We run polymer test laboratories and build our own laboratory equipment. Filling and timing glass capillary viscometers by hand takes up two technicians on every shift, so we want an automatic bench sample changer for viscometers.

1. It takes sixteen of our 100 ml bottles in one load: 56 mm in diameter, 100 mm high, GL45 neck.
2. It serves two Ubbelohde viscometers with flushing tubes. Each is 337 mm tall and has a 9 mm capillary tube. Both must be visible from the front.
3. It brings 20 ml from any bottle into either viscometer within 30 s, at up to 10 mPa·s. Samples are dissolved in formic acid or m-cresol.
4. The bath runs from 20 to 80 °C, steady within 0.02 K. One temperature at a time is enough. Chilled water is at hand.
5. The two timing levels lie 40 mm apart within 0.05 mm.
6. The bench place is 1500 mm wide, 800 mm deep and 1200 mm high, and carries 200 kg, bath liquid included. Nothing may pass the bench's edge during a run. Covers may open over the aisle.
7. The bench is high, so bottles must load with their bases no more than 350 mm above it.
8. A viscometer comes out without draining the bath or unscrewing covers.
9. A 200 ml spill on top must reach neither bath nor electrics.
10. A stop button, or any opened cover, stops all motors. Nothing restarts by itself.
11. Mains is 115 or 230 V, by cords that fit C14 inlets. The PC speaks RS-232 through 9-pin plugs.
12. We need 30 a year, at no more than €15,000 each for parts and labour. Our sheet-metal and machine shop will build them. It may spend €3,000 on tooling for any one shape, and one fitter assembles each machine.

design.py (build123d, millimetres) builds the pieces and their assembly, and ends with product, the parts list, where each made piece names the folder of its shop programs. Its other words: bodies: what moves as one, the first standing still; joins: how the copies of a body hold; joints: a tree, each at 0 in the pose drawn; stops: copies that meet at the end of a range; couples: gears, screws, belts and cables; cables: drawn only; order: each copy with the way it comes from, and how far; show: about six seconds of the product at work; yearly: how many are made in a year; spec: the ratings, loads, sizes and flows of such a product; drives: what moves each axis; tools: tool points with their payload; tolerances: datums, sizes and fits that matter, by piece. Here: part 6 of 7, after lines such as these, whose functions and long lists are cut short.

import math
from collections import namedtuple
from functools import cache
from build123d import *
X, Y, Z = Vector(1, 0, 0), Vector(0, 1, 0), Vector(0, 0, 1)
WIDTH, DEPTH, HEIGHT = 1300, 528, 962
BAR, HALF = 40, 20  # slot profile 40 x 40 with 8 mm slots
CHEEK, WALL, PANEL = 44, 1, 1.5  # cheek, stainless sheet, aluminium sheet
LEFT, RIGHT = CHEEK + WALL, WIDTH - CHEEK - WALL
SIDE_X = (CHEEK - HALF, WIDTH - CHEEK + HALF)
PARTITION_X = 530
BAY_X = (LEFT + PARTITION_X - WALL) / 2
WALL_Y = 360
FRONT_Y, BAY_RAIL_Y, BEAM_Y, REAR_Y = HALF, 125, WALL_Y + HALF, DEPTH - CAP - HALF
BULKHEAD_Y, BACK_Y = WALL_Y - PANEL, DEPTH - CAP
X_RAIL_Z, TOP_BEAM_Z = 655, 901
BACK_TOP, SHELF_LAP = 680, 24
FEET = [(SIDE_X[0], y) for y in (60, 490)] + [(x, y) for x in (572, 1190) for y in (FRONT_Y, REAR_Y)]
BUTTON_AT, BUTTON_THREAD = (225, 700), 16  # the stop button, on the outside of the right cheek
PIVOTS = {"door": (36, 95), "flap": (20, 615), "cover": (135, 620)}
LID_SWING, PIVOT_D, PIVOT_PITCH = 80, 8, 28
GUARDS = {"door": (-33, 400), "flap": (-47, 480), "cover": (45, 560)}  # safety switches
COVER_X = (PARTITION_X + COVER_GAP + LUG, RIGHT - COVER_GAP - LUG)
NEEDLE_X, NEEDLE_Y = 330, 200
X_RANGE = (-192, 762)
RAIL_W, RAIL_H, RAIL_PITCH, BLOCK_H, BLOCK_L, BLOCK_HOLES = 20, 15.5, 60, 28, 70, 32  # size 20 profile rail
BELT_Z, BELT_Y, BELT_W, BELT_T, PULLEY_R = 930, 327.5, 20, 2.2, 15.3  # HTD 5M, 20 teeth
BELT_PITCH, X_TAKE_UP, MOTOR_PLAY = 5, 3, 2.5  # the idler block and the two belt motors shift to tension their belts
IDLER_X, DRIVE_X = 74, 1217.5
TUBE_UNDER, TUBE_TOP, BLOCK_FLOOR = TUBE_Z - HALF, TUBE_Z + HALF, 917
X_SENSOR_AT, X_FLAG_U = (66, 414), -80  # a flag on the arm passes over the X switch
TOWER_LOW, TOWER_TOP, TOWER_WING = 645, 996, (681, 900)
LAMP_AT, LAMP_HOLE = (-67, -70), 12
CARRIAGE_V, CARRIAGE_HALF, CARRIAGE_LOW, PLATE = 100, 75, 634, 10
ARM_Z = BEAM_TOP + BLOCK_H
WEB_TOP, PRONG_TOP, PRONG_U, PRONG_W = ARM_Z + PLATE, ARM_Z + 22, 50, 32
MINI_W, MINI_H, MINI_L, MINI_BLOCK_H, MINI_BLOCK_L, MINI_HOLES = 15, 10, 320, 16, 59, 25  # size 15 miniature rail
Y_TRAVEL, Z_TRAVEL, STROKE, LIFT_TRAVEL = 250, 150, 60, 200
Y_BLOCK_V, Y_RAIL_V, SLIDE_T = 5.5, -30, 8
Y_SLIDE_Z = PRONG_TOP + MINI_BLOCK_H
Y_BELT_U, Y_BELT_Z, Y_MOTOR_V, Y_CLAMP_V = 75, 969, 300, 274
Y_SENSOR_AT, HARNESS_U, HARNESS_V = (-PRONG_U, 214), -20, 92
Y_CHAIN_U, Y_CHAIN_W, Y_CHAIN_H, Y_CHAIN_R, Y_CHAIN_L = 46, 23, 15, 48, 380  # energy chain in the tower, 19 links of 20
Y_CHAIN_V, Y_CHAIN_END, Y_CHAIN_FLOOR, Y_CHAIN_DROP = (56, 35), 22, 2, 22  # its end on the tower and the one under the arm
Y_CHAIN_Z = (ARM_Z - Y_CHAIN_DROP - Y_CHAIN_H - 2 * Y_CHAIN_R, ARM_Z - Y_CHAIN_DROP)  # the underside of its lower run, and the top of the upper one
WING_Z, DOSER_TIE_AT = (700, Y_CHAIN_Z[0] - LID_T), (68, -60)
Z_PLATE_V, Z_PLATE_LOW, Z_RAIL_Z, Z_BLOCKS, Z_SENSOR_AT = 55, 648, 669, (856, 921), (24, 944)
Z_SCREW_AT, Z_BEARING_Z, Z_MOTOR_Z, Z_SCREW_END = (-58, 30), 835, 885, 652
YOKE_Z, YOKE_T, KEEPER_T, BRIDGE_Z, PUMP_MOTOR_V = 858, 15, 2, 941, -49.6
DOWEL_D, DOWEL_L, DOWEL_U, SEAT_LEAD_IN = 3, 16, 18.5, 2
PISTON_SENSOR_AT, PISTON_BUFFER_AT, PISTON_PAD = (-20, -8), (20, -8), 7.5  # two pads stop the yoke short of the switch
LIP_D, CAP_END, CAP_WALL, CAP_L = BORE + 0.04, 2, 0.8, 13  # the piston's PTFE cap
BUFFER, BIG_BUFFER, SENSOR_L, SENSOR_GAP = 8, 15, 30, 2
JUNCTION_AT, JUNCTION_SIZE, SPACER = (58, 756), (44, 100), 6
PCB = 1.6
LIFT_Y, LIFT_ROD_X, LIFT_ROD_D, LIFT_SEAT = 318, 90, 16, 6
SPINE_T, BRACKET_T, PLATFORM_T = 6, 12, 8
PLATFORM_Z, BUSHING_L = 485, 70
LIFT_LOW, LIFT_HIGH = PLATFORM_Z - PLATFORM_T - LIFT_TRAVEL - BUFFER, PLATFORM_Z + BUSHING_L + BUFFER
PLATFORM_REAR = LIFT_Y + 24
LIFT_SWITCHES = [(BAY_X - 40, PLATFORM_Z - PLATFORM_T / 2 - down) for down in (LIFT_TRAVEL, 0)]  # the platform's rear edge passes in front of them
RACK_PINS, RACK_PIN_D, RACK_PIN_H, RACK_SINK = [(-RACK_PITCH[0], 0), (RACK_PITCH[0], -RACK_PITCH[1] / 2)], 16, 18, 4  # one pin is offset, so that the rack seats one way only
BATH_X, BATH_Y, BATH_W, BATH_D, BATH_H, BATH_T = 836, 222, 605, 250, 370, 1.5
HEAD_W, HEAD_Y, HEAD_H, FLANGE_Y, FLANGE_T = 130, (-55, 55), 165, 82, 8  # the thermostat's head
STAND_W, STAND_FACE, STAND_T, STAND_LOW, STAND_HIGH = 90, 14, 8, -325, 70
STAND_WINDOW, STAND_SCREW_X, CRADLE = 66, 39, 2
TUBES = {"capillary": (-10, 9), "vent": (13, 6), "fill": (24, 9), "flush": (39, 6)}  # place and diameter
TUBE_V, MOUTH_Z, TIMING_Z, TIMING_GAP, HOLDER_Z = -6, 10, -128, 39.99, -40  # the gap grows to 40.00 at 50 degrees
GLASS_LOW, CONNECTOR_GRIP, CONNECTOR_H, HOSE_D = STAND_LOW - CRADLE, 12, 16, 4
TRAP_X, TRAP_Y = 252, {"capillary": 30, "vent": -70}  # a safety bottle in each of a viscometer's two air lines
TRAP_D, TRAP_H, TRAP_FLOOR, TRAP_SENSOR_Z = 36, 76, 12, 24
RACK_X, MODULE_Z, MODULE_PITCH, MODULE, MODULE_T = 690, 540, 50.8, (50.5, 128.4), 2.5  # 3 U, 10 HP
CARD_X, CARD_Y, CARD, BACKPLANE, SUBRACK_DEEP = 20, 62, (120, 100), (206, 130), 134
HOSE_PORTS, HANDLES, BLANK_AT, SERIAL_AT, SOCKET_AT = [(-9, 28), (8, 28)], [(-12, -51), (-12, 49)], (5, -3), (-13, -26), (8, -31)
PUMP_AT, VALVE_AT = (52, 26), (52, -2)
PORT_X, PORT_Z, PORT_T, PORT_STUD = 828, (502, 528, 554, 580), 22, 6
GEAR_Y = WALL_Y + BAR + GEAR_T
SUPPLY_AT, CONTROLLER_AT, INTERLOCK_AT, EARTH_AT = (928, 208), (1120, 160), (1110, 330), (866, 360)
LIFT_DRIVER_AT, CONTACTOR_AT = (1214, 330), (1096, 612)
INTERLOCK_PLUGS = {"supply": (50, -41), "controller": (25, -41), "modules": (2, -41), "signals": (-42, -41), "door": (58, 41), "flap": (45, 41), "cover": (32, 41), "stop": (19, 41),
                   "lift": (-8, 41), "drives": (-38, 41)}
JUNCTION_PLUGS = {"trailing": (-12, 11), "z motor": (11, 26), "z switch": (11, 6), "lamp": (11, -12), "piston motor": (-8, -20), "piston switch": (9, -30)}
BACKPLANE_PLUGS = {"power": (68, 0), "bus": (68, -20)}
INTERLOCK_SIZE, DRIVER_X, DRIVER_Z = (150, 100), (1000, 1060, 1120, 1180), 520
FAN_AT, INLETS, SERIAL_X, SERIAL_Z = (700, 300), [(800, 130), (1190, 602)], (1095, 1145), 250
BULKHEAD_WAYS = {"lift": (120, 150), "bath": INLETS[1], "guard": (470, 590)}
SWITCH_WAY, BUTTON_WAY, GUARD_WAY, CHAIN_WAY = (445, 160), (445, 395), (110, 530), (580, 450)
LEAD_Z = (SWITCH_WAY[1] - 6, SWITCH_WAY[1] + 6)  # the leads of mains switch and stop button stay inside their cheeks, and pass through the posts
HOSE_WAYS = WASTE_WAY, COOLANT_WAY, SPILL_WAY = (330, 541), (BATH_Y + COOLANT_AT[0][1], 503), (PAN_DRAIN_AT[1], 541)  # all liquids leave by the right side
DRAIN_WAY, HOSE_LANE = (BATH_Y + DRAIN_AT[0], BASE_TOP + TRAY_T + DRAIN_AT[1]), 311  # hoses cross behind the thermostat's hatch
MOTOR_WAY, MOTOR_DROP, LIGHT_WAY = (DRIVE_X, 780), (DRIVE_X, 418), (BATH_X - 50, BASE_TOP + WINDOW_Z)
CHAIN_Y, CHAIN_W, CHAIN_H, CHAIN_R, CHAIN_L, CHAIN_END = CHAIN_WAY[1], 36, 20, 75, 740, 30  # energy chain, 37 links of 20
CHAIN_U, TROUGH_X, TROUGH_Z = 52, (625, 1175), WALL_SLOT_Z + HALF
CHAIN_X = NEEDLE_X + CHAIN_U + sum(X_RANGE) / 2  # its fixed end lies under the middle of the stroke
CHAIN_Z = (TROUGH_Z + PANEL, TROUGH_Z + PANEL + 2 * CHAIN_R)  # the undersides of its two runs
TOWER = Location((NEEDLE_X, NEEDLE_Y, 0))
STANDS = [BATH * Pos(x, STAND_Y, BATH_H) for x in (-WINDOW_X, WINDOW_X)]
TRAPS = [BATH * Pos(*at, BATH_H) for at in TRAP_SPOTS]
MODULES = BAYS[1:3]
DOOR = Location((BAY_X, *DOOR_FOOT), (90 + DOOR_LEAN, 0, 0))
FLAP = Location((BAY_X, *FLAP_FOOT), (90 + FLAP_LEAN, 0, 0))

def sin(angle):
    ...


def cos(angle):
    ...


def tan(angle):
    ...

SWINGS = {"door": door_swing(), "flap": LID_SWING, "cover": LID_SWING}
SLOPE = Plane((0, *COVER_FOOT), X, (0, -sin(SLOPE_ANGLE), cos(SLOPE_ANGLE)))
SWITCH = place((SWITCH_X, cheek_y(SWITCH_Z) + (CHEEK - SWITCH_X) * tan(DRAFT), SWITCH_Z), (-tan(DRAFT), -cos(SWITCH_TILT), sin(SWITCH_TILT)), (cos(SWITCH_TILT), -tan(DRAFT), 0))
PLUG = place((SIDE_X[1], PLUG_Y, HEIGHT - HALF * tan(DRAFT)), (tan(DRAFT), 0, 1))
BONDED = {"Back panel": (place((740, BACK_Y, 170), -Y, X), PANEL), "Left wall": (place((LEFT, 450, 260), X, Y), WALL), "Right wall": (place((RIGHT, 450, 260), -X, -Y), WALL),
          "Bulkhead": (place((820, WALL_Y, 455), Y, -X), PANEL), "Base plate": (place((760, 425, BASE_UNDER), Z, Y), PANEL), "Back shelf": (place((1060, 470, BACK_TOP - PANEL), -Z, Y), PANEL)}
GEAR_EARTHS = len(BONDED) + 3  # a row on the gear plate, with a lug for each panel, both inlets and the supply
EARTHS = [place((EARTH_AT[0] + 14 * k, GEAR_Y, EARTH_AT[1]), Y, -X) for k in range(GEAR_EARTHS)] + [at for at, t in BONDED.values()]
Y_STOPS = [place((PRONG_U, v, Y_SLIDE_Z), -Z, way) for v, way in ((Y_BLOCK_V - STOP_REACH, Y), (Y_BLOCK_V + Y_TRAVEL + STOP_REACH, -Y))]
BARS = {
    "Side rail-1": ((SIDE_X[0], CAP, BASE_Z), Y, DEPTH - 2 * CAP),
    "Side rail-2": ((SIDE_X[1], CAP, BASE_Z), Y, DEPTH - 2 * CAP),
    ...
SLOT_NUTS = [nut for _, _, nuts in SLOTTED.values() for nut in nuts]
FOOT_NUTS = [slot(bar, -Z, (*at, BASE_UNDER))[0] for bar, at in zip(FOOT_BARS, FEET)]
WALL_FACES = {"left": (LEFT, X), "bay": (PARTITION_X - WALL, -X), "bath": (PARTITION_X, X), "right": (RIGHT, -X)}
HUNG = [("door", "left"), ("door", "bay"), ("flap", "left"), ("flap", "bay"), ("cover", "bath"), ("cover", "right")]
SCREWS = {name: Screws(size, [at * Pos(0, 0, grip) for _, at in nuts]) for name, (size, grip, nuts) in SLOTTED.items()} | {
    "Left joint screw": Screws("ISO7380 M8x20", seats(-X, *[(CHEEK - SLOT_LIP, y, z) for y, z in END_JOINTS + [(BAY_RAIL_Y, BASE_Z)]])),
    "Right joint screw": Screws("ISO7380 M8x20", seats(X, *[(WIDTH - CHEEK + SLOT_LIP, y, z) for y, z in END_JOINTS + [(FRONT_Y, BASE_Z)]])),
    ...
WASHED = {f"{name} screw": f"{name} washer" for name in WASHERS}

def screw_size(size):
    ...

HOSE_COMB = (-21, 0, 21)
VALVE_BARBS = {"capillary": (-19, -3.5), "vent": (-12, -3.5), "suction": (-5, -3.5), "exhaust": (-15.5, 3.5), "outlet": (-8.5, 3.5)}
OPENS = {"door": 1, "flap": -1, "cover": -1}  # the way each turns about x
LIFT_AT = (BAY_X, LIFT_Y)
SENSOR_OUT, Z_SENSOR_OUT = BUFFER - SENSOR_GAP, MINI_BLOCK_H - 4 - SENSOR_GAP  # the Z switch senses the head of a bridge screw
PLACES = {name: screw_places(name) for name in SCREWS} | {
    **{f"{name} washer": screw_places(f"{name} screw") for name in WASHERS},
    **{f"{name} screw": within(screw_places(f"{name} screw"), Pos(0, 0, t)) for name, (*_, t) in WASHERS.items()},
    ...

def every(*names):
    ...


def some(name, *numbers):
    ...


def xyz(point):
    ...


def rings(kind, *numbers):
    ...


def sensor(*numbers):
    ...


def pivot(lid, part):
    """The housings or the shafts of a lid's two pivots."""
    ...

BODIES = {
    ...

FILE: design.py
    "doser": every("Dosing slide", "Seat", "Bridge", "Dowel", "Guide rod", "Z nut", "Piston belt", "Cylinder head", "Glass cylinder", "Cylinder jacket", "Needle", "Z nut screw", "Slide screw", "Seat screw", "Bridge screw",
                   "Piston motor screw", "Seat lock screw", "Glass cushion", "Slide washer", "Piston motor washer") + some("Mini block", 3, 4) + some("Small outer ring", 5, 6) + ["Stepper stator-3", "Buffer-9"] + sensor(4),
    "piston": every("Yoke", "Keeper", "Guide bush", "Piston nut", "Piston rod", "Piston", "Piston core", "Piston seal", "Piston nut screw", "Keeper screw"),
    "lift": every("Platform", "Ball bushing", "Lift nut", "Bushing screw", "Lift nut screw", "Rack pin", "Rack floor", "Rack top", "Rack post", "Rack screw", "Sample bottle"),
    "x pulley": every("X motor shaft", "X pulley", "X pulley screw"),
    "x idler": ["Idler roller-1"] + some("Small outer ring", 1, 2),
    "y pulley": ["Stepper rotor-1", "Fine pulley-1", "Y pulley screw-1"],
    "y idler": ["Y idler-1"],
    "z spindle": every("Z spindle", "Z coupling", "Z coupling screw") + ["Stepper rotor-2", "Spindle lock nut-1", "Bearing spacer-1"] + some("Small inner ring", 3, 4),
    "piston spindle": every("Piston spindle", "Spindle wheel") + ["Piston pulley screw-2", "Spindle lock nut-2", "Bearing spacer-2"] + some("Small inner ring", 5, 6),
    "piston pulley": ["Stepper rotor-3", "Fine pulley-2", "Piston pulley screw-1"],
    "lift spindle": every("Lift spindle", "Lift lock nut", "Lift coupling", "Lift coupling screw", "Lift motor shaft", "Big inner ring", "Lift spacer"),
    "door": every("Door", "Door lug") + ["Guard magnet-1"] + pivot("door", "shaft"),
    "flap": every("Flap", "Flap ear") + ["Guard magnet-2"] + pivot("flap", "shaft"),
    "cover": every("Bath cover", "Display window", "Cover end", "Cover end screw", "Grip bar", "Grip cap", "Grip screw", "Disc magnet") + some("Clinch nut", 1, 2, 3) + pivot("cover", "shaft"),
}


def joined(how, names, *holders):
    """Each copy with its holder; the copies are dealt out to the holders in order."""
    return [[name, holders[k * len(holders) // len(names)], how] for k, name in enumerate(names)]


JOINS = [
    *joined("press", every("End cap"), *every("Side rail")),
    *joined("snap", every("Grommet"), "Bulkhead-1", "Bulkhead-1", "Bulkhead-1", "Rear wall-1", "Partition-1", *["Right wall-1"] * 4),
    *joined("press", every("Lead sleeve"), "Post-1", "Post-1", "Post-2"),
    *joined("glue", every("Cheek boss"), "Left cheek-1", "Right cheek-1"),
    ["Switch plate-1", "Left cheek-1", "glue"], ["Mains switch-1", "Left cheek-1", "snap"], ["Cheek plug-1", "Right cheek-1", "snap"],
    *joined("glue", every("Door lug") + ["Guard magnet-1"], "Door-1"),
    *joined("glue", every("Flap ear") + ["Guard magnet-2"], "Flap-1"),
    *joined("glue", every("Front lug"), "Bath front-1"),
    *joined("glue", every("Front glass"), "Bath front-1"),
    ["Disc magnet-1", "Cover end-1", "glue"], ["Display window-1", "Bath cover-1", "glue"],
    *joined("press", every("Pivot shaft", "Flap pivot shaft"), *every("Door lug", "Cover end", "Flap ear")),
    *joined("press", every("Grip cap"), "Grip bar-1"),  # they grip by ribs, which are drawn as a plain plug
    *joined("press", some("Clinch nut", 1, 2, 3), "Bath cover-1"),
    *joined("press", some("Clinch nut", 4, 5, 6, 7), "Tower back-1"),
    *joined("press", some("Clinch nut", 8, 9), "Partition-1", "Right wall-1"),
    *joined("press", some("Clinch nut", 10, 11, 12, 13), "Back shelf-1"),
    *joined("press", some("Clinch nut", *range(14, 20)), *every(*BONDED)),
    *joined("press", some("Clinch nut", 20, 21), "Bath lid-1"),
    ["Tower roof-1", "Tower cover-1", "weld"], ["Sight glass-1", "Tower cover-1", "glue"], ["Cable tie-1", "Chain bracket-1", "tie"],
    *joined("tie", every("Small cable tie"), *every("Y chain end", "Y chain shelf")),
    ["Piston-1", "Piston core-1", "snap"],
    *joined("press", every("Small outer ring"), "Idler roller-1", "Z bearing block-1", "Bridge-1"),
    *joined("press", every("Big outer ring"), "Lift bracket-1", "Lift bracket-1", "Lift bracket-2"),
    ["Big inner ring-3", "Lift spindle-1", "press"],  # a push fit, so that the spindle can grow
    *joined("press", every("Guide bush"), "Yoke-1"),
    ["Idler axle-1", "Idler block-1", "press"], *joined("press", every("Dowel"), "Seat-1", "Bridge-1"),
    *joined("press", every("Rack pin"), "Platform-1"),
    ["Rack floor-1", "Platform-1", "rests"],
    *joined("rests", every("Sample bottle"), "Rack floor-1"),
    *joined("weld", every("Tray end", "Tray lug", "Tray cleat"), "Drip tray-1"), *[["Drip tray-1", rail, "rests"] for rail in every("Cross rail")],
    *joined("weld", every("Deck end", "Deck drain", "Wide coaming", "Coaming"), "Docking deck-1"),
    *joined("weld", every("Tank wall"), "Tank-1"), *joined("weld", some("Window frame", 1, 2), "Tank wall-1"), *joined("weld", some("Window frame", 3, 4), "Tank wall-2"),
    *joined("rests", every("Bath jacket"), "Drip tray-1"),
    *joined("rests", every("Wide hatch lid", "Hatch lid"), *every("Wide coaming", "Coaming")),
    *[["Bath lid-1", edge, "rests"] for edge in every("Tank", "Tank wall")],
    *joined("rests", every("Trap bottle"), *every("Trap holder")),
    *joined("snap", every("Viscometer"), *every("Tube holder")),
    *joined("press", every("Wide connector"), *every("Viscometer")), *joined("press", every("Narrow connector"), *every("Viscometer")),
    *joined("rests", every("Blank lid", "Stand collar"), "Bath lid-1"),
    *joined("glue", every("Hose comb"), *every("Light barrier")),
    *joined("snap", every("Module handle"), *every("Module front")),
    *joined("snap", every("Blanking plug"), *every("Module front")),
    *joined("solder", every("Card plug"), *every("Pump board")), *joined("solder", every("Card socket"), "Backplane-1"),
    *joined("press", every("Sensor plug"), *every("Sensor socket")),  # plugged in and held by its coupling ring
]


def slide(name, on, moves, at, axis, limits):
    return {"name": name, "type": "slide", "on": on, "moves": moves, "at": xyz(at), "axis": xyz(axis), "range": list(limits)}


def spindle(name, on, at):
    return {"name": name, "type": "hinge", "on": on, "moves": name, "at": xyz(at), "axis": [0, 0, 1]}


def in_tower(u, v, z):
    return NEEDLE_X + u, NEEDLE_Y + v, z


def stops(joint, *ends):
    return [{"joint": joint, "at": at, "between": [first, second]} for at, first, second in ends]


JOINTS = [
    slide("x", "frame", "carriage", (NEEDLE_X, WALL_Y - RAIL_H / 2, X_RAIL_Z), X, X_RANGE),
    slide("y", "carriage", "tower", in_tower(0, Y_BLOCK_V, Y_SLIDE_Z - MINI_H / 2), Y, (-Y_TRAVEL, 0)),
    slide("z", "tower", "doser", in_tower(0, Z_PLATE_V - MINI_H / 2, sum(Z_BLOCKS) / 2), Z, (-Z_TRAVEL, 0)),
    slide("piston", "doser", "piston", in_tower(0, 0, YOKE_Z + YOKE_T / 2), Z, (0, STROKE)),
    slide("lift", "frame", "lift", (*LIFT_AT, PLATFORM_Z + BUSHING_L / 2), Z, (-LIFT_TRAVEL, 0)),
    spindle("x pulley", "frame", (DRIVE_X, BELT_Y, TUBE_UNDER)),
    spindle("x idler", "frame", (IDLER_X, BELT_Y, BELT_Z)),
    spindle("y pulley", "carriage", in_tower(Y_BELT_U, Y_MOTOR_V, ARM_Z)),
    spindle("y idler", "carriage", in_tower(Y_BELT_U, 0, Y_BELT_Z)),
    spindle("z spindle", "tower", in_tower(*Z_SCREW_AT, Z_BEARING_Z + PLATE / 2)),
    spindle("piston spindle", "doser", in_tower(0, 0, BRIDGE_Z + PLATE / 2)),
    spindle("piston pulley", "doser", in_tower(0, PUMP_MOTOR_V, BRIDGE_Z)),
    spindle("lift spindle", "frame", (*LIFT_AT, LIFT_LOW - BRACKET_T / 2)),
    *[{"name": lid, "type": "hinge", "on": "frame", "moves": lid, "at": [sum(COVER_X) / 2 if lid == "cover" else BAY_X, *PIVOTS[lid]], "axis": [way, 0, 0], "range": [0, SWINGS[lid]],
       "holds_by": [pivot(lid, "housing")[0], pivot(lid, "shaft")[0]]} for lid, way in OPENS.items()],
]
STOPS = [
    *stops("x", (X_RANGE[0], "X block-3", "X buffer-1"), (X_RANGE[1], "X block-3", "X buffer-2")),
    *stops("y", (0, "Buffer-1", "Mini block-2"), (-Y_TRAVEL, "Buffer-3", "Mini block-2")),
    *stops("z", (-Z_TRAVEL, "Mini block-3", "Buffer-5"), (0, "Mini block-4", "Buffer-7")),
    *stops("piston", (0, "Piston-1", "Cylinder head-1"), (STROKE, "Yoke-1", "Buffer-9")),
    *stops("lift", (-LIFT_TRAVEL, "Platform-1", "Buffer-10"), (0, "Ball bushing-2", "Buffer-12")),
    *stops("door", (0, "Pivot shaft-1", "Pivot housing-1"), (SWINGS["door"], "Door-1", "Door stop-1")),
    *stops("flap", (0, "Flap pivot shaft-1", "Flap pivot housing-1"), (LID_SWING, "Flap ear-2", "Lid buffer-1")),
    *stops("cover", (0, "Pivot shaft-3", "Pivot housing-3"), (LID_SWING, "Cover end-1", "Lid buffer-2")),
]
X_FEED, Y_FEED, FINE_LEAD, LIFT_LEAD = 20 * BELT_PITCH, 20 * 2, 2, 3  # mm for one turn of each pulley or screw
COUPLES = [
    {"follows": "x pulley", "drive": "x", "ratio": 360 / X_FEED, "between": ["X pulley-1", "X belt clamp-1"], "belt": "X belt-1"},
    {"follows": "x idler", "drive": "x pulley", "between": ["Idler roller-1", "X pulley-1"], "belt": "X belt-1"},
    {"follows": "y pulley", "drive": "y", "ratio": 360 / Y_FEED, "between": ["Fine pulley-1", "Y belt clamp-1"], "belt": "Y belt-1"},
    {"follows": "y idler", "drive": "y pulley", "between": ["Y idler-1", "Fine pulley-1"], "belt": "Y belt-1"},
    {"follows": "z spindle", "drive": "z", "ratio": -360 / FINE_LEAD, "between": ["Z spindle-1", "Z nut-1"], "unit": True},
    {"follows": "piston spindle", "drive": "piston", "ratio": -360 / FINE_LEAD, "between": ["Piston spindle-1", "Piston nut-1"], "unit": True},
    {"follows": "piston pulley", "drive": "piston spindle", "between": ["Fine pulley-2", "Spindle wheel-1"], "belt": "Piston belt-1"},
    {"follows": "lift spindle", "drive": "lift", "ratio": -360 / LIFT_LEAD, "between": ["Lift spindle-1", "Lift nut-1"], "unit": True},
]
DRIVES = [{"joint": joint, "by": by, "rated": rated, "peak": peak, "speed": speed} for joint, by, rated, peak, speed in [
    ("x", ["X motor-1", "X motor shaft-1"], 150, 200, 200), ("y", ["Stepper stator-1", "Stepper rotor-1"], 45, 60, 100), ("z", ["Stepper stator-2", "Stepper rotor-2"], 100, 200, 50),
    ("piston", ["Stepper stator-3", "Stepper rotor-3"], 200, 400, 10), ("lift", ["Lift motor-1", "Lift motor shaft-1"], 150, 300, 20)]]


# ---------------------------------------------------------------- order of assembly
def put(names, way, travel):
    return {"put": names, "from": xyz(way), "travel": travel}


def first(*names):
    return {"put": list(names)}


def group(name, *steps):
    return {"group": name, "steps": list(steps)}


def along_axes(names, travel, sign=1):
    """Copies that go in along their own axes: one step for each direction."""
    ways = {}
    for name in names:
        piece, number = name.rsplit("-", 1)
        ways.setdefault(tuple(xyz(Plane(PLACES[piece][int(number) - 1]).z_dir * sign)), []).append(name)
    return [put(same, way, travel) for way, same in ways.items()]


def screwed(name, *numbers):
    under = along_axes(some(WASHED[name], *numbers) or every(WASHED[name]), 5) if name in WASHED else []
    return under + along_axes(some(name, *numbers) or every(name), screw_size(SCREWS[name].size)[2] + 2)


def by_way(names, *moves):
    return {"put": names, "path": [xyz(move) for move in moves]}


def slot_nuts(name):
    """The slot nuts of a profile, each slid in from the nearer end."""
    start, way, length = BARS[name]
    nuts = {f"{piece}-{k + 1}": (at.position - start).dot(way) > length / 2 for piece, rows in (("Slot nut", SLOT_NUTS), ("Foot slot nut", FOOT_NUTS)) for k, (bar, at) in enumerate(rows) if bar == name}
    return [put([nut for nut in nuts if nuts[nut] == far], way if far else -way, length / 2 + 20) for far in sorted(set(nuts.values()))]


def profile(name, *steps):
    return group(name.lower(), first(name), *steps, *slot_nuts(name))


def bearings(kind, lower, spacer):
    return put(rings(kind, lower), -Z, 8), put([spacer], Z, 20), put(rings(kind, lower + 1), Z, 8)


def sensor_in(number, sign):
    return *along_axes([f"Proximity switch-{number}"], SENSOR_L + 4, sign), *along_axes([f"Switch lock nut-{number}"], 20, sign)


def end_stop(number, way):
    """A stop block with its buffers, and its two screws."""
    k, screw = number - 1, "Y stop screw" if number <= len(Y_STOPS) else "Z stop screw"
    return group(f"stop {number}", first(f"Stop block-{number}"), *along_axes(nth("Buffer", k, 2), 8)), put([f"@stop {number}"], way, 25), *along_axes(nth(screw, k % 2, 2), 18)


def earthed(name):
    k = list(BONDED).index(name)
    return *along_axes([f"Clinch nut-{14 + k}"], 6), *along_axes([f"Earth lug-{GEAR_EARTHS + k + 1}"], 10), *screwed("Earth screw", GEAR_EARTHS + k + 1)


def panel(name, way, travel):
    """A panel goes on with its earth lug."""
    return group(name.lower(), first(f"{name}-1"), *earthed(name)), put([f"@{name.lower()}"], way, travel)


def tied(*names):
    return {"put": list(names), "in_place": "tied"}


def pivots(lid):
    faces = [face for hung, face in HUNG if hung == lid]
    return [step for face, *pair in zip(faces, pivot(lid, "housing"), pivot(lid, "shaft")) for step in (group(f"{lid} pivot {face}", first(*pair)), put([f"@{lid} pivot {face}"], -WALL_FACES[face][1], 22))]


def swung(lid, *steps):
    """Steps for which the fitter swings a lid open on its pivots."""
    return [step | {"aside": dict.fromkeys(BODIES[lid], [0, -200, 250])} for step in steps]


def stepper(number):
    return [f"Stepper stator-{number}", f"Stepper rotor-{number}"]


def nth(name, k, count):
    """The copies that belong to the k-th of several like units."""
    return some(name, *range(k * count + 1, (k + 1) * count + 1))


def stand(k):
    def own(name, count=1):
        return nth(name, k, count)

    return group(f"stand {k + 1}", first(*own("Stand frame")), put(own("Stand collar"), Y, 65), *along_axes(own("Collar screw", 2), 32), put(own("Stand foot"), -Z, 10), *along_axes(own("Stand foot screw", 2), 22),
                 put(own("Light fork") + own("Tube holder"), -Y, 10), *along_axes(own("Fork screw", 4) + own("Holder screw", 2), 18),
                 put(own("Light barrier"), Z, 10), *along_axes(own("Stand head screw", 2), 52), put(own("Hose comb"), -Y, 10),
                 by_way(own("Viscometer"), (Z - Y) * (CRADLE + 1), Y * -50), put(own("Wide connector", 2) + own("Narrow connector", 2), Z, CONNECTOR_GRIP + 2))


def module(k):
    def own(name, count=1):
        return nth(name, k, count)

    return group(f"module {k + 1}", first(*own("Module front")), put(own("Serial socket"), -Y, 12), put(own("Jack post", 2), -Y, 10), put(own("Jack nut", 2), Y, 10),
                 put(own("Hose port", 3) + own("Module handle", 2) + own("Blanking plug") + own("Sensor socket"), -Y, 16), put(own("Port nut", 3) + own("Socket nut"), Y, 14),
                 put(own("Card holder", 2), Y, 10), *along_axes(own("Card front screw", 2), 8),
                 put(own("Pump board"), X, 10), put(own("Card plug"), -X, 10), put(own("Air pump") + own("Air valve"), -X, 10), *along_axes(own("Card screw", 6), 8))


FRAME_ORDER = [
    first("Middle rail-1"), *slot_nuts("Middle rail-1"),
    profile("Cross rail-2", *screwed("Cross joint screw", 2, 4)), put(["@cross rail-2"], X, 180),
    profile("Cross rail-1", *screwed("Cross joint screw", 1, 3)), put(["@cross rail-1"], -X, 550),
    profile("Inner post-2", *screwed("Post joint screw", 4, 6)), put(["@inner post-2"], -X, 550),
    profile("Inner post-1", *screwed("Post joint screw", 3, 5)), put(["@inner post-1"], -X, 290),
    profile("X beam-1", put(["Lower slot bar-1"], X, 1220), put(["Lower rail-1"], -Y, 10), *screwed("Lower rail screw"), put(["X block-2"], -X, 370), put(["X block-1"], -X, 290)), put(["@x beam-1"], X, 540),
    group("trough", first("Chain trough-1"), put(["Chain end-1"], Z, 10), *screwed("Fixed chain screw")), put(["@trough"], Z, 10), *screwed("Trough screw"),
    *panel("Bulkhead", -Y, 400),
    group("bay rail-1", first("Bay rail-1"), *slot_nuts("Bay rail-1"), put(["Partition-1"], X, 10), *screwed("Bay joint screw")), put(["@bay rail-1"], -Y, 440),
    profile("Front rail-1"), put(["@front rail-1"], X, 740),
    *panel("Left wall", -X, 10), *panel("Right wall", X, 10),
    profile("Long rail-1"), put(["@long rail-1"], Y, 50),
    profile("Long rail-2", put(["Upper slot bar-1"], X, 1120), put(["Upper rail-1"], Z, 10), *screwed("Upper rail screw"), put(["X block-3"], -X, 270)), put(["@long rail-2"], Z, 90),
    *screwed("Left joint screw", 3, 4, 5), *screwed("Right joint screw", 3, 4, 5),
    profile("Post-1", *screwed("Post joint screw", 1), put(some("Lead sleeve", 1, 2), Y, BAR + 2)), profile("Post-2", *screwed("Post joint screw", 2), put(["Lead sleeve-3"], Y, BAR + 2)),
    put(["@post-1"], -Z, 280), put(["@post-2"], -Z, 280),
    *screwed("Left joint screw", 1, 2, 6), *screwed("Right joint screw", 1, 2, 6),
    profile("Side rail-1"), profile("Side rail-2"), put(["@side rail-1"], -Y, 530), put(["@side rail-2"], -Y, 530),
    *along_axes(every("End cap"), 12), *panel("Base plate", -Z, 10), *screwed("Base screw"),
    *[step for k in range(1, len(FEET) + 1) for step in (group(f"foot {k}", first(f"Foot pad-{k}", f"Foot stud-{k}"), put([f"Foot lock nut-{k}"], Z, 16)), put([f"@foot {k}"], -Z, 14))],
    *screwed("Bulkhead screw"), *screwed("Partition screw"), put(["Rear wall-1"], -Y, 10), *screwed("Wall screw"), *along_axes(every("Grommet") + some("Clinch nut", 8, 9), 6),
    put(["Mains gland-1"], X, 12), put(["Mains gland nut-1"], -X, 10), put(["Drain valve-1"], X, 30), put(["Drain valve nut-1"], -X, 28),
]
X_ORDER = [
    group("x drive", first("Belt tube-1"), put(["Idler block-1"], -X, 25), put(["Drive block-1"], X, 25), *screwed("Tube screw"), *along_axes(every("X buffer"), 10), *sensor_in(1, 1),
          group("x idler", first("Idler roller-1"), *bearings("Small", 1, "Idler spacer-1")), put(["Idler axle-1"], Z, 42), put(["Idler shim-1"], Z, 35), put(["@x idler"], Z, 35), put(["Idler shim-2"], Z, 10),
          put(["Idler lid-1"], Z, 10), *screwed("Idler lid screw"),
          group("x motor", first("X motor-1", "X motor shaft-1"), put(["X pulley-1"], Z, 32), *screwed("X pulley screw")), put(["@x motor"], -Z, 40), put(["Drive lid-1"], Z, 10), *screwed("X motor screw")),
    put(["@x drive"], Z, 210), *screwed("Idler block screw"), *screwed("Drive block screw"),
    put(["Carriage spacer-1"], -Y, 10), put(["Carriage plate-1"], -Y, 10), *screwed("Carriage screw"),
    put(["X belt clamp-1"], Z, 45), {"put": ["X belt-1"], "in_place": "threaded"}, *screwed("X clamp screw"),
    group("arm", first("Arm-1"), put(some("Mini block", 1, 2), Z, 10), *screwed("Y block screw"), put(stepper(1), -Z, 28), *screwed("Y motor screw"), put(["Fine pulley-1"], Z, 18), *screwed("Y pulley screw"),
          put(["Y idler spacer-1"], Z, 10), put(["Y idler-1"], Z, 10), put(["Y idler screw-1"], Z, 24), *sensor_in(2, 1), put(["Chain bracket-1"], -Z, 10), *screwed("Chain bracket screw"),
          put(["Chain end-2"], Z, 10), *screwed("Moving chain screw"), tied("Cable tie-1"),
          put(every("Y chain spacer"), -Z, 10), put(["Y chain end-2"], -Z, 10), *screwed("Upper Y chain screw"), tied("Small cable tie-2")),
    put(["@arm"], Z, 100), *screwed("Arm screw"), *screwed("Arm root screw"),
]

DOSER = group(
    "doser", first("Dosing slide-1"), put(some("Mini block", 3, 4), Y, 10), *screwed("Slide screw"),
    group("seat", first("Seat-1"), put(some("Dowel", 1, 2), Y, 10)), put(["@seat"], -Y, 10), *screwed("Seat screw"), put(["Z nut-1"], Z, 14), *screwed("Z nut screw"), put(every("Guide rod"), Z, 10),
    group("yoke", first("Yoke-1"), put(every("Guide bush"), Z, 17), put(["Piston nut-1"], Z, 14), *screwed("Piston nut screw"), put(["Keeper-1"], -Z, 10), *screwed("Keeper screw")), put(["@yoke"], Z, 100),
    group("bridge", first("Bridge-1"), *bearings("Small", 5, "Bearing spacer-2"), put(["Piston spindle-1"], -Z, 34), put(["Spindle wheel-1"], Z, 21), put(["Spindle lock nut-2"], Z, 8), put(stepper(3), -Z, 28), *screwed("Piston motor screw"),
          put(["Fine pulley-2"], Z, 16), *screwed("Piston pulley screw"), {"put": ["Piston belt-1"], "in_place": "threaded"}, *along_axes(["Buffer-9"], 8), *sensor_in(4, -1)),
    put(["@bridge"], Z, 95), put(some("Dowel", 3, 4), Y, DOWEL_L + 2), *screwed("Bridge screw"),
    group("cylinder", first("Cylinder head-1"), put(["Glass cylinder-1"], Z, 10),
          group("plunger", first("Piston core-1"), put(["Piston seal-1"], -Z, 8), put(["Piston-1"], -Z, CAP_L), put(["Piston rod-1"], Z, 16)), put(["@plunger"], Z, 82),
          put(["Glass cushion-1"], Z, 15), put(["Cylinder jacket-1"], Z, 105), put(["Needle-1"], -Z, 14)),
    put(["@cylinder"], -Y, 95), *screwed("Seat lock screw"))
TOWER_ORDER = [
    group("tower", first("Z plate-1"), put(["Z rail-1"], -Y, 10), *screwed("Z rail screw"), *end_stop(4, -Y), *sensor_in(3, -1),
          group("z bearings", first("Z bearing block-1"), *bearings("Small", 3, "Bearing spacer-1")), put(["@z bearings"], -Y, 10), *screwed("Z bearing screw"),
          DOSER, put(["@doser"], -Z, 330), *end_stop(3, -Z),
          put(["Z spindle-1"], -Z, 215), put(["Spindle lock nut-1"], Z, 16), put(["Z coupling-1"], Z, 12),
          group("z motor", first("Z motor mount-1"), put(stepper(2), Z, 28), *screwed("Z motor screw")), put(["@z motor"], Z, 16), *screwed("Z mount screw"), *screwed("Z coupling screw"),
          put(some("Board spacer", 1, 2, 3, 4), -Y, 10), put(["Junction board-1"], -Y, 10), *screwed("Junction screw"),
          put(["Y chain shelf-1"], Z, 10), put(["Y chain end-1"], Z, 10), *screwed("Lower Y chain screw"), tied("Small cable tie-1", "Small cable tie-3"),
          group("tower back", first("Tower back-1"), *along_axes(some("Clinch nut", 4, 5, 6, 7), 5)), put(["@tower back"], Y, 10), *screwed("Tower back screw"),
          group("y slide", first("Y slide-1"), put(every("Mini rail"), -Z, 10), *screwed("Y rail screw"), *end_stop(1, -Z)), put(["@y slide"], Z, 15), *screwed("Z plate screw")),
    put(["@tower"], -Y, 350), *end_stop(2, Y), put(["Y belt hanger-1"], X, 30), *screwed("Y hanger screw"),
    {"put": ["Y belt-1"], "in_place": "threaded"}, put(["Y belt clamp-1"], X, 10), *screwed("Y clamp screw"),  # this belt and the piston's are endless, and are laid over their pulleys
    group("hood", first("Tower cover-1"), put(["Tower roof-1"], Z, 10), put(["Lamp-1"], Z, 20), put(["Lamp nut-1"], -Z, 20), put(["Sight glass-1"], Y, 10)), put(["@hood"], -Y, 350), *screwed("Tower cover screw"),
]
# The spindle's lower end stands on an anvil while the upper bearing is pressed on; coupling and motor follow.
LIFT_ORDER = [
    group("lift", first("Lift spine-1"), put(["Lift bracket-1"], -Y, 10), *screwed("Lift bracket screw", 1, 2), *bearings("Big", 1, "Lift spacer-1"), put(["Lift spindle-1"], Z, 40), put(["Lift lock nut-1"], -Z, 25),
          *along_axes(some("Buffer", 10, 11), 8), *sensor_in(5, 1), *sensor_in(6, 1), put(every("Lift rod"), Z, 10),
          group("platform", first("Platform-1"), put(every("Ball bushing", "Lift nut", "Rack pin"), Z, 12), *screwed("Bushing screw"), *screwed("Lift nut screw")), put(["@platform"], Z, 100),
          group("lift head", first("Lift bracket-2"), put(rings("Big", 3), -Z, 8), *along_axes(some("Buffer", 12, 13), 8)), put(["@lift head"], Z, 12),
          *screwed("Lift bracket screw", 3, 4), *screwed("Lift rod screw"), put(["Lift coupling-1"], -Z, 16),
          group("lift motor", first("Lift motor mount-1"), put(every("Lift motor", "Lift motor shaft"), -Z, 30), put(["Motor shield-1"], Z, 10), *screwed("Lift motor screw")), put(["@lift motor"], -Z, 16),
          *screwed("Lift mount screw"), *screwed("Lift coupling screw")),
    put(["@lift"], -Y, 460), *screwed("Spine screw"), put(["Bay deck-1"], -Y, 460), *screwed("Bay deck screw"),
]
ELECTRICS_ORDER = [
    put(["Backlight-1"], -Y, 10), *screwed("Backlight screw"), group("ports", first("Port block-1"), *along_axes(every("Waste port"), 10)), put(["@ports"], -Y, 10), *screwed("Port block screw"),
    put(["Subrack-1"], Y, 170), *screwed("Subrack screw"), group("backplane", first("Backplane-1"), put(every("Card socket"), -Y, 10)), put(["@backplane"], Y, 20), *screwed("Backplane screw"),
    module(0), module(1), put(["@module 1"], -Y, 130), put(["@module 2"], -Y, 130), put(every("Blank panel"), -Y, 10), *screwed("Module screw"), put(every("Sensor plug"), -Y, 10),
    group("gear", first("Gear plate-1"), put(every("Power supply", "Controller", "Stepper driver", "X driver", "Lift driver", "Contactor") + nth("Earth lug", 0, GEAR_EARTHS) + some("Board spacer", 5, 6, 7, 8), Y, 10), put(["Interlock board-1"], Y, 10),
          *screwed("Supply screw"), *screwed("Controller screw"), *screwed("Driver screw"), *screwed("Lift driver screw"), *screwed("Contactor screw"), *screwed("Interlock screw"), *screwed("Earth screw", *range(1, GEAR_EARTHS + 1))),
    by_way(["@gear"], Y * 8, Z * 40, Y * 130), *screwed("Gear plate screw", 3, 4),
    by_way(some("Gear plate screw", 1, 2), Y * 60, Z * 35, Y * 90),  # the key reaches them through the rear rail
]
# Deck, lids and cheeks go on while both bays are empty, so that a straight driver reaches their screws.
COVER_ORDER = [
    group("deck", first("Docking deck-1"), put(["Deck end-1"], -X, 10), put(["Deck end-2"], X, 10), put(every("Wide coaming", "Coaming"), Z, 10), put(["Deck drain-1"], -Z, 10),
          put(every("Dock washer"), Z, 10), put(every("Dock body"), Z, 30), put(every("Dock nut"), -Z, 28), put(every("Ferrule"), -Z, 6), put(every("Union nut"), -Z, 12), put(every("Dock seal"), Z, 14), put(every("Dock funnel"), Z, 12)),
    put(["@deck"], -Y, 450), *screwed("Deck screw"), *screwed("Deck rim screw"),
    *along_axes(every("Guard switch"), 10), *screwed("Guard screw"), put(["Lid buffer-1"], -X, 10), *screwed("Lid stop screw", 1), put(["Door stop-1"], Z, 10), *screwed("Door stop screw"),
    group("door", first("Door-1"), put(every("Door lug") + ["Guard magnet-1"], -Plane(DOOR).z_dir, 35), *pivots("door")), put(["@door"], -Y, 140), *screwed("Pivot screw", 1, 2, 3, 4),
    group("cover", first("Bath cover-1"), put(["Display window-1"], -SLOPE.z_dir, 10), *along_axes(some("Clinch nut", 1, 2, 3), 5), put(["Grip bar-1"], -Z, 10), *screwed("Grip screw"), *along_axes(every("Grip cap"), 14),
          put(["Cover end-1"], -X, 10), put(["Cover end-2"], X, 10), *screwed("Cover end screw"), put(["Disc magnet-1"], -X, 6), *pivots("cover")),
    put(["@cover"], -Y, 220), *screwed("Pivot screw", 9, 10, 11, 12), put(["Lid buffer-2"], X, 25), *screwed("Lid stop screw", 2),
    group("flap", first("Flap-1"), put(every("Flap ear") + ["Guard magnet-2"], -Plane(FLAP).z_dir, 30), *pivots("flap")), put(["@flap"], -Y, 140), *screwed("Pivot screw", 5, 6, 7, 8),
    group("left cheek", first("Left cheek-1"), put(some("Cheek boss", 1, 2, 3, 4), X, 45), put(["Switch plate-1"], Plane(SWITCH).z_dir, 10), put(["Mains switch-1"], Plane(SWITCH).z_dir, 32)),
    group("right cheek", first("Right cheek-1"), put(some("Cheek boss", 5, 6, 7, 8), -X, 45), put(["Cheek plug-1"], Plane(PLUG).z_dir, 10), put(["Stop button-1"], X, 30), put(["Stop button nut-1"], -X, 28)),
    put(["@left cheek"], -X, 50), put(["@right cheek"], X, 50), *screwed("Cheek screw", 1, 2, 3, 4, 7, 8),
    by_way(["Cheek screw-5"], X * -30, Y * -200), by_way(["Cheek screw-6"], X * -30, Z * -200, Y * -250),
]
BATH_ORDER = [
    group("bath", first("Tank-1"), put(["Tank wall-1"], -Y, 10), put(["Tank wall-2"], Y, 10), *along_axes(every("Window frame"), 10), *along_axes(every("Window gasket"), 10),
          *along_axes(every("Pane bed"), 10), *along_axes(every("Pane"), 10), *along_axes(every("Pane pad"), 10), *along_axes(every("Clamp ring"), 10),
          put(["Bath jacket-1"], -Y, 130), put(["Bath jacket-2"], Y, 130), *screwed("Window screw"), put(["Drain outlet-1"], X, 40), put(["Drain nut-1"], -X, 15),
          group("bath lid", first("Bath lid-1"), *along_axes(some("Clinch nut", 20, 21), 5), put(["Thermometer well-1"], Z, 12), put(["Well nut-1"], -Z, 12),
                put(every("Trap holder"), Z, 10), *screwed("Trap screw"), put(every("Trap sensor"), Y, 10), put(every("Trap sensor nut"), Y, 30), put(every("Trap bottle"), Z, 32)),
          put(["@bath lid"], Z, 25),
          *[step for k in range(2) for step in (group(f"blank {k + 1}", first(f"Blank lid-{k + 1}"), put([f"Bow handle-{k + 1}"], Z, 10), *along_axes(nth("Handle screw", k, 2), 18)), put([f"@blank {k + 1}"], Z, 10))],
          group("tray", first("Drip tray-1"), put(["Tray end-1"], -X, 10), put(["Tray end-2"], X, 10), put(every("Tray lug"), -Y, 10), put(every("Tray cleat"), Z, 10)), put(["@tray"], -Z, 25)),
    *swung("cover", put(["@bath"], -Y, 480), *screwed("Tray screw")),
    put(every("Thermostat head", "Thermostat heater"), Z, 440), *screwed("Thermostat screw"),
    stand(0), stand(1), put(["@stand 1"], Z, 540), put(["@stand 2"], Z, 540), put(every("Wide hatch lid", "Hatch lid"), Z, 10),
]
CLOSING_ORDER = [
    *swung("cover", put(["Sill-1"], Z, 10), *screwed("Sill screw")),
    group("front", first("Bath front-1"), put(every("Front lug"), Y, 70), put(every("Front glass"), -Y, 10)), *swung("cover", put(["@front"], -Y, 120), *screwed("Front lug screw")), *screwed("Front screw"),
    group("shelf", first("Back shelf-1"), *along_axes(some("Clinch nut", 10, 11, 12, 13), 5), put(["Motor gland-1"], Z, 12), put(["Trailing gland-1"], -Z, 12),
          put(["Motor gland nut-1"], -Z, 10), put(["Trailing gland nut-1"], Z, 10), *earthed("Back shelf")),
    put(["@shelf"], Y, 140), *screwed("Shelf screw"),
    group("back", first("Back panel-1"), put(every("Fan", "Mains inlet"), -Y, 10), *screwed("Fan screw"), *screwed("Socket screw"), put(some("Serial socket", 3, 4), Y, 12),
          put(some("Jack post", 5, 6, 7, 8), Y, 10), put(some("Jack nut", 5, 6, 7, 8), -Y, 10), *earthed("Back panel")),
    put(["@back"], Y, 50), *screwed("Back screw"), *screwed("Panel screw"),
    group("rack", first("Rack floor-1"), put(every("Rack post"), Z, 10), put(["Rack top-1"], Z, 10), *screwed("Rack screw"), put(every("Sample bottle"), Z, 55)),
    *swung("flap", by_way(["@rack"], Z * (RACK_PIN_H + 2), Y * -350)),
]


# ---------------------------------------------------------------- cables and hoses
_ = None  # a coordinate that stays as it was
BLACK, GREY, EARTH, HOSE = "black rubber", "grey plastic", "#9bb52a plastic", "white plastic"


def cable(d, finish, *route):
    """A run through corner points, each rounded; a fourth number is its radius. A body's name, or a datum, holds for the points after it."""
    body, datum, points, through = "frame", Vector(), [], []
    for item in route:
        if isinstance(item, str):
            body = item
        elif isinstance(item, Location):
            datum = item.position
        else:
            at = Vector([list(points[-1][1])[k] if v is None else v + list(datum)[k] for k, v in enumerate(item[:3])])
            points += [(body, at, item[3] if len(item) > 3 else 3.3 * d)] if not points or at != points[-1][1] else []
    for k, (body, at, radius) in enumerate(points):
        before, after = at - points[max(k - 1, 0)][1], points[min(k + 1, len(points) - 1)][1] - at
        if before.length and after.length and before.get_angle(after) > 1:
            back = min(radius * tan(before.get_angle(after) / 2), (0.49 if k > 1 else 0.97) * before.length, (0.49 if k < len(points) - 2 else 0.97) * after.length)
            through += [[body, xyz(at - before.normalized() * back), xyz(before.normalized())], [body, xyz(at + after.normalized() * back), xyz(after.normalized())]]
        else:
            through.append([body, xyz(at), xyz((after if after.length else before).normalized())])
    return {"d": d, "finish": finish, "through": through}


def into(end, y=_):
    """Across at depth y, and square into a terminal."""
    return (_, y, _), (end[0], _, end[2]), end


def plug(name):
    x, z = INTERLOCK_PLUGS[name]
    return INTERLOCK_AT[0] - x, GEAR_Y + SPACER + PCB, INTERLOCK_AT[1] + z


def junction(name):
    """The trailing cable's plug is on the board's rear, all others on its front."""
    u, z = JUNCTION_PLUGS[name]
    return JUNCTION_AT[0] + u, Z_PLATE_V - SPACER - PCB * (name != "trailing"), JUNCTION_AT[1] + z


def backplane_plug(name):
    x, z = BACKPLANE_PLUGS[name]
    return RACK_X + x, WALL_Y + SUBRACK_DEEP + PCB, MODULE_Z + z


def supply_terminal(k):
    return SUPPLY_AT[0] + (k - 4) * 86 / 9, GEAR_Y + 18, SUPPLY_AT[1] - 99.5


def controller_terminal(k):
    return CONTROLLER_AT[0] + (k - 11.5) * 7, GEAR_Y + 50, CONTROLLER_AT[1] + 40


def driver_plug(k, z):
    return DRIVER_X[k] + 2, GEAR_Y + 76, DRIVER_Z + z


def through_bulkhead(name, x, z, y):
    """From the front, through a grommet and off its middle by x and z, back to depth y."""
    return (BULKHEAD_WAYS[name][0] + x, _, BULKHEAD_WAYS[name][1] + z), (_, y, _)


def lift_terminal(k, row):
    return LIFT_DRIVER_AT[0] + (k - 2.5) * 6, GEAR_Y + 30, LIFT_DRIVER_AT[1] + row * 28


def chain_loop(high):
    """The energy chain's lower run, loop and upper run, at a height over the links' undersides."""
    apex = (CHAIN_L - math.pi * CHAIN_R + CHAIN_X + NEEDLE_X + CHAIN_U) / 2 + CHAIN_R
    return *[(apex, _, z + high, CHAIN_R) for z in CHAIN_Z], "carriage", TOWER, (CHAIN_U, _, _)


def trailing(x, y, aside):
    """Up through the gland, off its middle by x and y, and through the energy chain to the carriage."""
    return (CHAIN_WAY[0] + 90, CHAIN_Y + y, _), (CHAIN_WAY[0] + x, _, _), (_, _, CHAIN_Z[0] + 7), (CHAIN_X - CHAIN_END, CHAIN_Y + aside, _), *chain_loop(7)


def y_chain_loop(inside):
    """From the Y chain's end under the arm, round its loop to its end on the tower, at a distance inside the links' backs."""
    radius = (Y_CHAIN_Z[1] - Y_CHAIN_Z[0]) / 2 - inside
    apex = (sum(Y_CHAIN_V) - Y_CHAIN_L + math.pi * Y_CHAIN_R) / 2 - radius
    return (Y_CHAIN_U, Y_CHAIN_V[1], Y_CHAIN_Z[1] - inside), "tower", (_, apex, _, radius), (_, _, Y_CHAIN_Z[0] + inside, radius), (_, Y_CHAIN_V[0], _)


def through_tie(name, u, down):
    """From a plug of the junction board, forward under the Y chain's shelf and through its tie."""
    return "tower", TOWER, junction(name), (_, 15, _), (DOSER_TIE_AT[0] + u, -25, WING_Z[1] - down), (_, DOSER_TIE_AT[1] - 5, _)


def switch_lead(k):
    """From the electrics bay through the gland, and forward inside the left cheek through its post."""
    return *[(x, SWITCH_WAY[0], SWITCH_WAY[1] + (k - 0.5) * 7) for x in (150, SIDE_X[0])], *[(SIDE_X[0], y, LEAD_Z[k]) for y in (BEAM_Y + 25, 80)]


def earth(k, y):
    """Across at depth y, and from below into an earth lug."""
    below, end = (tuple((EARTHS[k] * Pos(0, -down, 2)).position) for down in (32, 18))
    return (below[0], y, below[2]), below, end


def from_panel(name):
    """Out of the earth lug on a panel."""
    return earth(GEAR_EARTHS + list(BONDED).index(name), _)[:0:-1]


def hose_down(stand, tube, x):
    """Over a stand, down through its comb and into the connector on a tube of the viscometer."""
    return stand, (x, -14.2, _), (_, _, 66), (TUBES[tube][0], TUBE_V, 40), (_, _, MOUTH_Z + 5)


def from_port(module, port, out):
    """Out of a port of a pump module, to a depth in front of its panel."""
    return module, (port[0], -MODULE_T - 4, port[1]), (_, -out, _)


def out_right(k):
    """One of six hoses through the grommet in the right wall, and out of the cheek."""
    return Location(), (RIGHT - 90, WASTE_WAY[0] + 5.5 * cos(60 * k), WASTE_WAY[1] + 5.5 * sin(60 * k)), (WIDTH, _, _)


def to_valve(barb, y):
    x, z = VALVE_BARBS[barb]
    return (CARD_X + x, y, VALVE_AT[1] + z), (_, VALVE_AT[0] - 23, _)


def by_trap(k, line):
    """The two hoses of one of a position's air lines: from its module to its safety bottle, and from there to the viscometer."""
    n, side = list(TRAP_Y).index(line), 2 * k - 1
    trap, top = TRAPS[2 * k + n], TRAP_FLOOR + TRAP_H
    return [cable(HOSE_D, HOSE, *from_port(MODULES[k], HOSE_PORTS[n], 37.5 + 3 * side * (1 - 2 * n)), trap, (-45 * side, _, _), (0, _, 125 + 22 * n), (_, 7, _), (_, _, top)),
            cable(HOSE_D, HOSE, trap, (0, -7, top), (_, _, 130), STANDS[k], (HOSE_COMB[n], _, _), *hose_down(STANDS[k], line, HOSE_COMB[n]))]


def waste_port(k):
    return PORT_X, BULKHEAD_Y - PORT_T - 4, PORT_Z[k]


INLET = (INLETS[0][0], BACK_Y - 32, INLETS[0][1])
MAINS = [
    cable(5, BLACK, INLET, (_, 440, _), (400, _, _), (300, _, 164), *switch_lead(1), (24, 31, 146)),
    cable(5, BLACK, (22, 30.5, 137), *switch_lead(0)[::-1], (300, 456, 146), (700, _, _), *into(supply_terminal(0))),
    cable(3, EARTH, *from_panel("Back panel"), (_, 478, _), *earth(0, 478)),
    cable(3, EARTH, *from_panel("Left wall"), (100, 444, _), (400, _, _), *earth(1, 444)),
    cable(3, EARTH, *from_panel("Right wall"), (1020, _, _), *earth(2, 450)),
    cable(3, EARTH, *from_panel("Bulkhead"), (_, 432, _), *earth(3, 432)),
    cable(3, EARTH, *from_panel("Base plate"), (_, _, 290), (830, 440, 320), *earth(4, 440)),
    cable(3, EARTH, *from_panel("Back shelf"), (_, _, 645), (965, _, 600), (_, _, 400), *earth(5, 470)),
    cable(3, EARTH, (INLET[0] + 8, INLET[1], INLET[2] + 8), (_, 470, _), *earth(6, 470)),
    cable(3, EARTH, supply_terminal(2), (_, 445, _), *earth(7, 445)),
    cable(3, EARTH, (INLETS[1][0] - 8, INLET[1], INLETS[1][1] - 8), (_, 474, _), (950, _, _), *earth(8, 474)),
    cable(7, BLACK, (BATH_X + 40, BATH_Y + HEAD_Y[1], 595), (_, 305, _), (1000, _, INLETS[1][1]), *through_bulkhead("bath", 0, 0, 430), (CONTACTOR_AT[0] + 29, _, _)),
    cable(7, BLACK, (INLETS[1][0], INLET[1], INLETS[1][1]), (_, 454, _), (CONTACTOR_AT[0] + 29, _, _)),
]
CABINET = [
    cable(5, BLACK, supply_terminal(7), *into(plug("supply"), 452)),
    cable(4, GREY, plug("controller"), *into(controller_terminal(9), 482)),
    cable(5, GREY, plug("signals"), *into(controller_terminal(17), 490)),
    cable(4, GREY, plug("modules"), (_, 512, _), (RACK_X + 90, _, _), (_, _, 440), *into(backplane_plug("power"))),
    cable(4, GREY, plug("modules"), *into((FAN_AT[0] + 59, BACK_Y - 25, FAN_AT[1] - 20), 476)),
    cable(4, GREY, plug("modules"), *into((LIGHT_WAY[0], BULKHEAD_Y, LIGHT_WAY[1]), 462)),
    *[cable(4, BLACK, plug("drives"), *into(driver_plug(k, -40), 497)) for k in range(4)],
    cable(3, GREY, plug("drives"), (_, 489, _), (1150, _, 600), *into((CONTACTOR_AT[0], GEAR_Y + 60, CONTACTOR_AT[1] + 14))),
    *[cable(3, GREY, controller_terminal(k), *into(driver_plug(k, 30), 505)) for k in range(4)],
    *[cable(3, GREY, controller_terminal(k), *into((x, BACK_Y + PANEL - 9, SERIAL_Z), 487)) for k, x in zip((7, 14), SERIAL_X)],
    cable(3, GREY, controller_terminal(5), (_, 516, _), (RACK_X + 100, _, MODULE_Z - 80), *into(backplane_plug("bus"))),
    cable(6, BLACK, driver_plug(3, -15), (_, 502, _), (MOTOR_DROP[0] + 10, _, 560), (MOTOR_DROP[0], MOTOR_DROP[1], 625), (_, _, MOTOR_WAY[1]), (_, BELT_Y + 28.5, _)),
    cable(3, GREY, (*X_SENSOR_AT, ARM_Z - SENSOR_GAP - SENSOR_L - 2), (_, _, 890), (_, CHAIN_Y + 7, _), (_, _, BACK_TOP + 24), (CHAIN_WAY[0] - 1, _, _), (_, _, 425), (900, _, _), *into(controller_terminal(19), 494)),
    cable(4, BLACK, (BAY_X - 19, LIFT_Y, 146), *through_bulkhead("lift", 4, -4, 425), (700, _, _), (760, _, 390), (1000, _, _), (1040, 450, _), *into(lift_terminal(4, 1))),
    cable(4, BLACK, plug("lift"), *into(lift_terminal(0, 1), 460)),
    cable(3, GREY, controller_terminal(15), *into(lift_terminal(2, -1), 478)),
    *[cable(3, GREY, (x, PLATFORM_REAR + SENSOR_GAP + SENSOR_L + 2, z), (_, y, _), (400, _, level), (turn, _, _), *into(controller_terminal(k), last))
      for (x, z), y, level, turn, k, last in zip(LIFT_SWITCHES, (486, 470), (154, 415), (600, 1020), (20, 21), (486, 500))],
    cable(4, GREY, (SIDE_X[1], BUTTON_AT[0], BUTTON_AT[1] - BUTTON_THREAD / 2 + 1), (_, _, LEAD_Z[1]), (_, BUTTON_WAY[0], _), (_, _, BUTTON_WAY[1]), (1180, _, _), *into(plug("stop"))),
    *[cable(4, GREY, *start, (PARTITION_X - 6 - 6 * k, _, _), (_, 200, 500 + 15 * k), (_, 335, _), *through_bulkhead("guard", *offset, 418 + 5 * k), (_, _, 400), (960, _, _), (1000, 445, _), *into(plug(lid)))
      for k, (lid, start, offset) in enumerate([("door", [(PARTITION_X - 6, GUARDS["door"][0] + 6.5, GUARDS["door"][1]), (_, 20, _)], (3.5, -3.5)),
                                                ("flap", [(PARTITION_X - 4, GUARDS["flap"][0] + 6.5, GUARDS["flap"][1]), (_, 0, _), (PARTITION_X - 12, 40, _)], (-3.5, -3.5)),
                                                ("cover", [(PARTITION_X + 2.5, GUARDS["cover"][0] + 6.5, GUARDS["cover"][1]), (_, 60, 545), (PARTITION_X + 20, 84, GUARD_WAY[1]), (_, GUARD_WAY[0], _)], (3.5, 3.5))])],
]
MOVING = [
    # At the ends of X the energy chain's loop begins 14 and 491 beyond its fixed end. Its links are drawn as one strand
    cable(CHAIN_H, "black plastic", (CHAIN_X, CHAIN_Y, CHAIN_Z[0] + CHAIN_H / 2), *chain_loop(CHAIN_H / 2)),
    # The Y chain's loop rolls back in the tower by half the stroke: at the ends of Y it begins 125 and 0 before the tower's end. The cable is tied at both ends. Drawn as one strand
    cable(Y_CHAIN_H, "black plastic", "carriage", TOWER, *y_chain_loop(Y_CHAIN_H / 2)),
    cable(9, BLACK, driver_plug(1, -15), (_, 509, _), (900, _, 560), (840, _, 618), (760, _, _), *trailing(-3.5, 0, 0), (HARNESS_U, _, _), (_, _, 976.5), (_, HARNESS_V, _),
          (_, _, Y_CHAIN_Z[1] - 6.5), (Y_CHAIN_U, _, _), *y_chain_loop(6.5), *into(junction("trailing"), 120)),
    cable(4, BLACK, driver_plug(2, -15), (_, 500, _), (DRIVER_X[1] + 2, _, DRIVER_Z - 25), driver_plug(1, -25)),  # the piston motor's cores of the trailing cable
    cable(4, GREY, controller_terminal(23), *into(driver_plug(1, -8), 515)),  # and those of the tower's switches and lamp
    cable(4, BLACK, driver_plug(0, -15), (_, 497, _), (840, _, 612), (760, _, _), *trailing(5, 2.5, 7), (-2, _, _), (_, _, ARM_Z - 36), (Y_BELT_U, _, _), (_, Y_MOTOR_V - 26, _)),
    cable(3, GREY, controller_terminal(22), (_, 512, _), (900, _, 626), (760, _, _), *trailing(3.5, -4.5, -7), (Y_SENSOR_AT[0], _, _), (_, Y_SENSOR_AT[1], 905), (_, _, WEB_TOP + 15 - SENSOR_L)),
    cable(4, BLACK, "tower", TOWER, junction("z motor"), (_, 30, _), (_, _, 905), (_, 74, _), (0, _, _), *into((Z_SCREW_AT[0], Z_SCREW_AT[1] + 26, Z_MOTOR_Z + 36))),
    cable(3, GREY, "tower", TOWER, junction("z switch"), (_, 36, _), (78, _, 800), (_, _, 905), (_, 80, _), (0, _, _), (_, _, 926), (_, 88, Z_SENSOR_AT[1]),
          *into((Z_SENSOR_AT[0], Z_PLATE_V - Z_SENSOR_OUT + 2 + SENSOR_L, Z_SENSOR_AT[1]))),
    cable(4, GREY, *through_tie("lamp", 2, 2), (_, -105, _), (_, _, 960), (LAMP_AT[0], _, _), (_, LAMP_AT[1], _), (_, _, TOWER_TOP - 18)),
    # The doser's two cables hang from the tie in a loop, which sinks as the doser does
    cable(4, BLACK, *through_tie("piston motor", -2, 2), (_, -100, _), (45, -108, 735), (0, _, _), "doser", *into((0, PUMP_MOTOR_V - 26, BRIDGE_Z - 36))),
    cable(3, GREY, *through_tie("piston switch", 0, 5.5), (_, -88, _), (50, -92, 745), (20, _, _), "doser", (_, _, 930), (_, _, 978), (PISTON_SENSOR_AT[0], -40, _), (_, PISTON_SENSOR_AT[1], _),
          (_, _, BRIDGE_Z - SENSOR_OUT + 2 + SENSOR_L)),
    *[cable(5, BLACK, module, (SOCKET_AT[0], -MODULE_T - 38, SOCKET_AT[1]), (_, -62, _), *across, stand, (0, 86, STAND_HIGH + 21), (_, 49, _))
      for module, stand, across in zip(MODULES, STANDS, ([], [Location(), (765, HOSE_LANE + 6, 515), (930, _, _)]))],
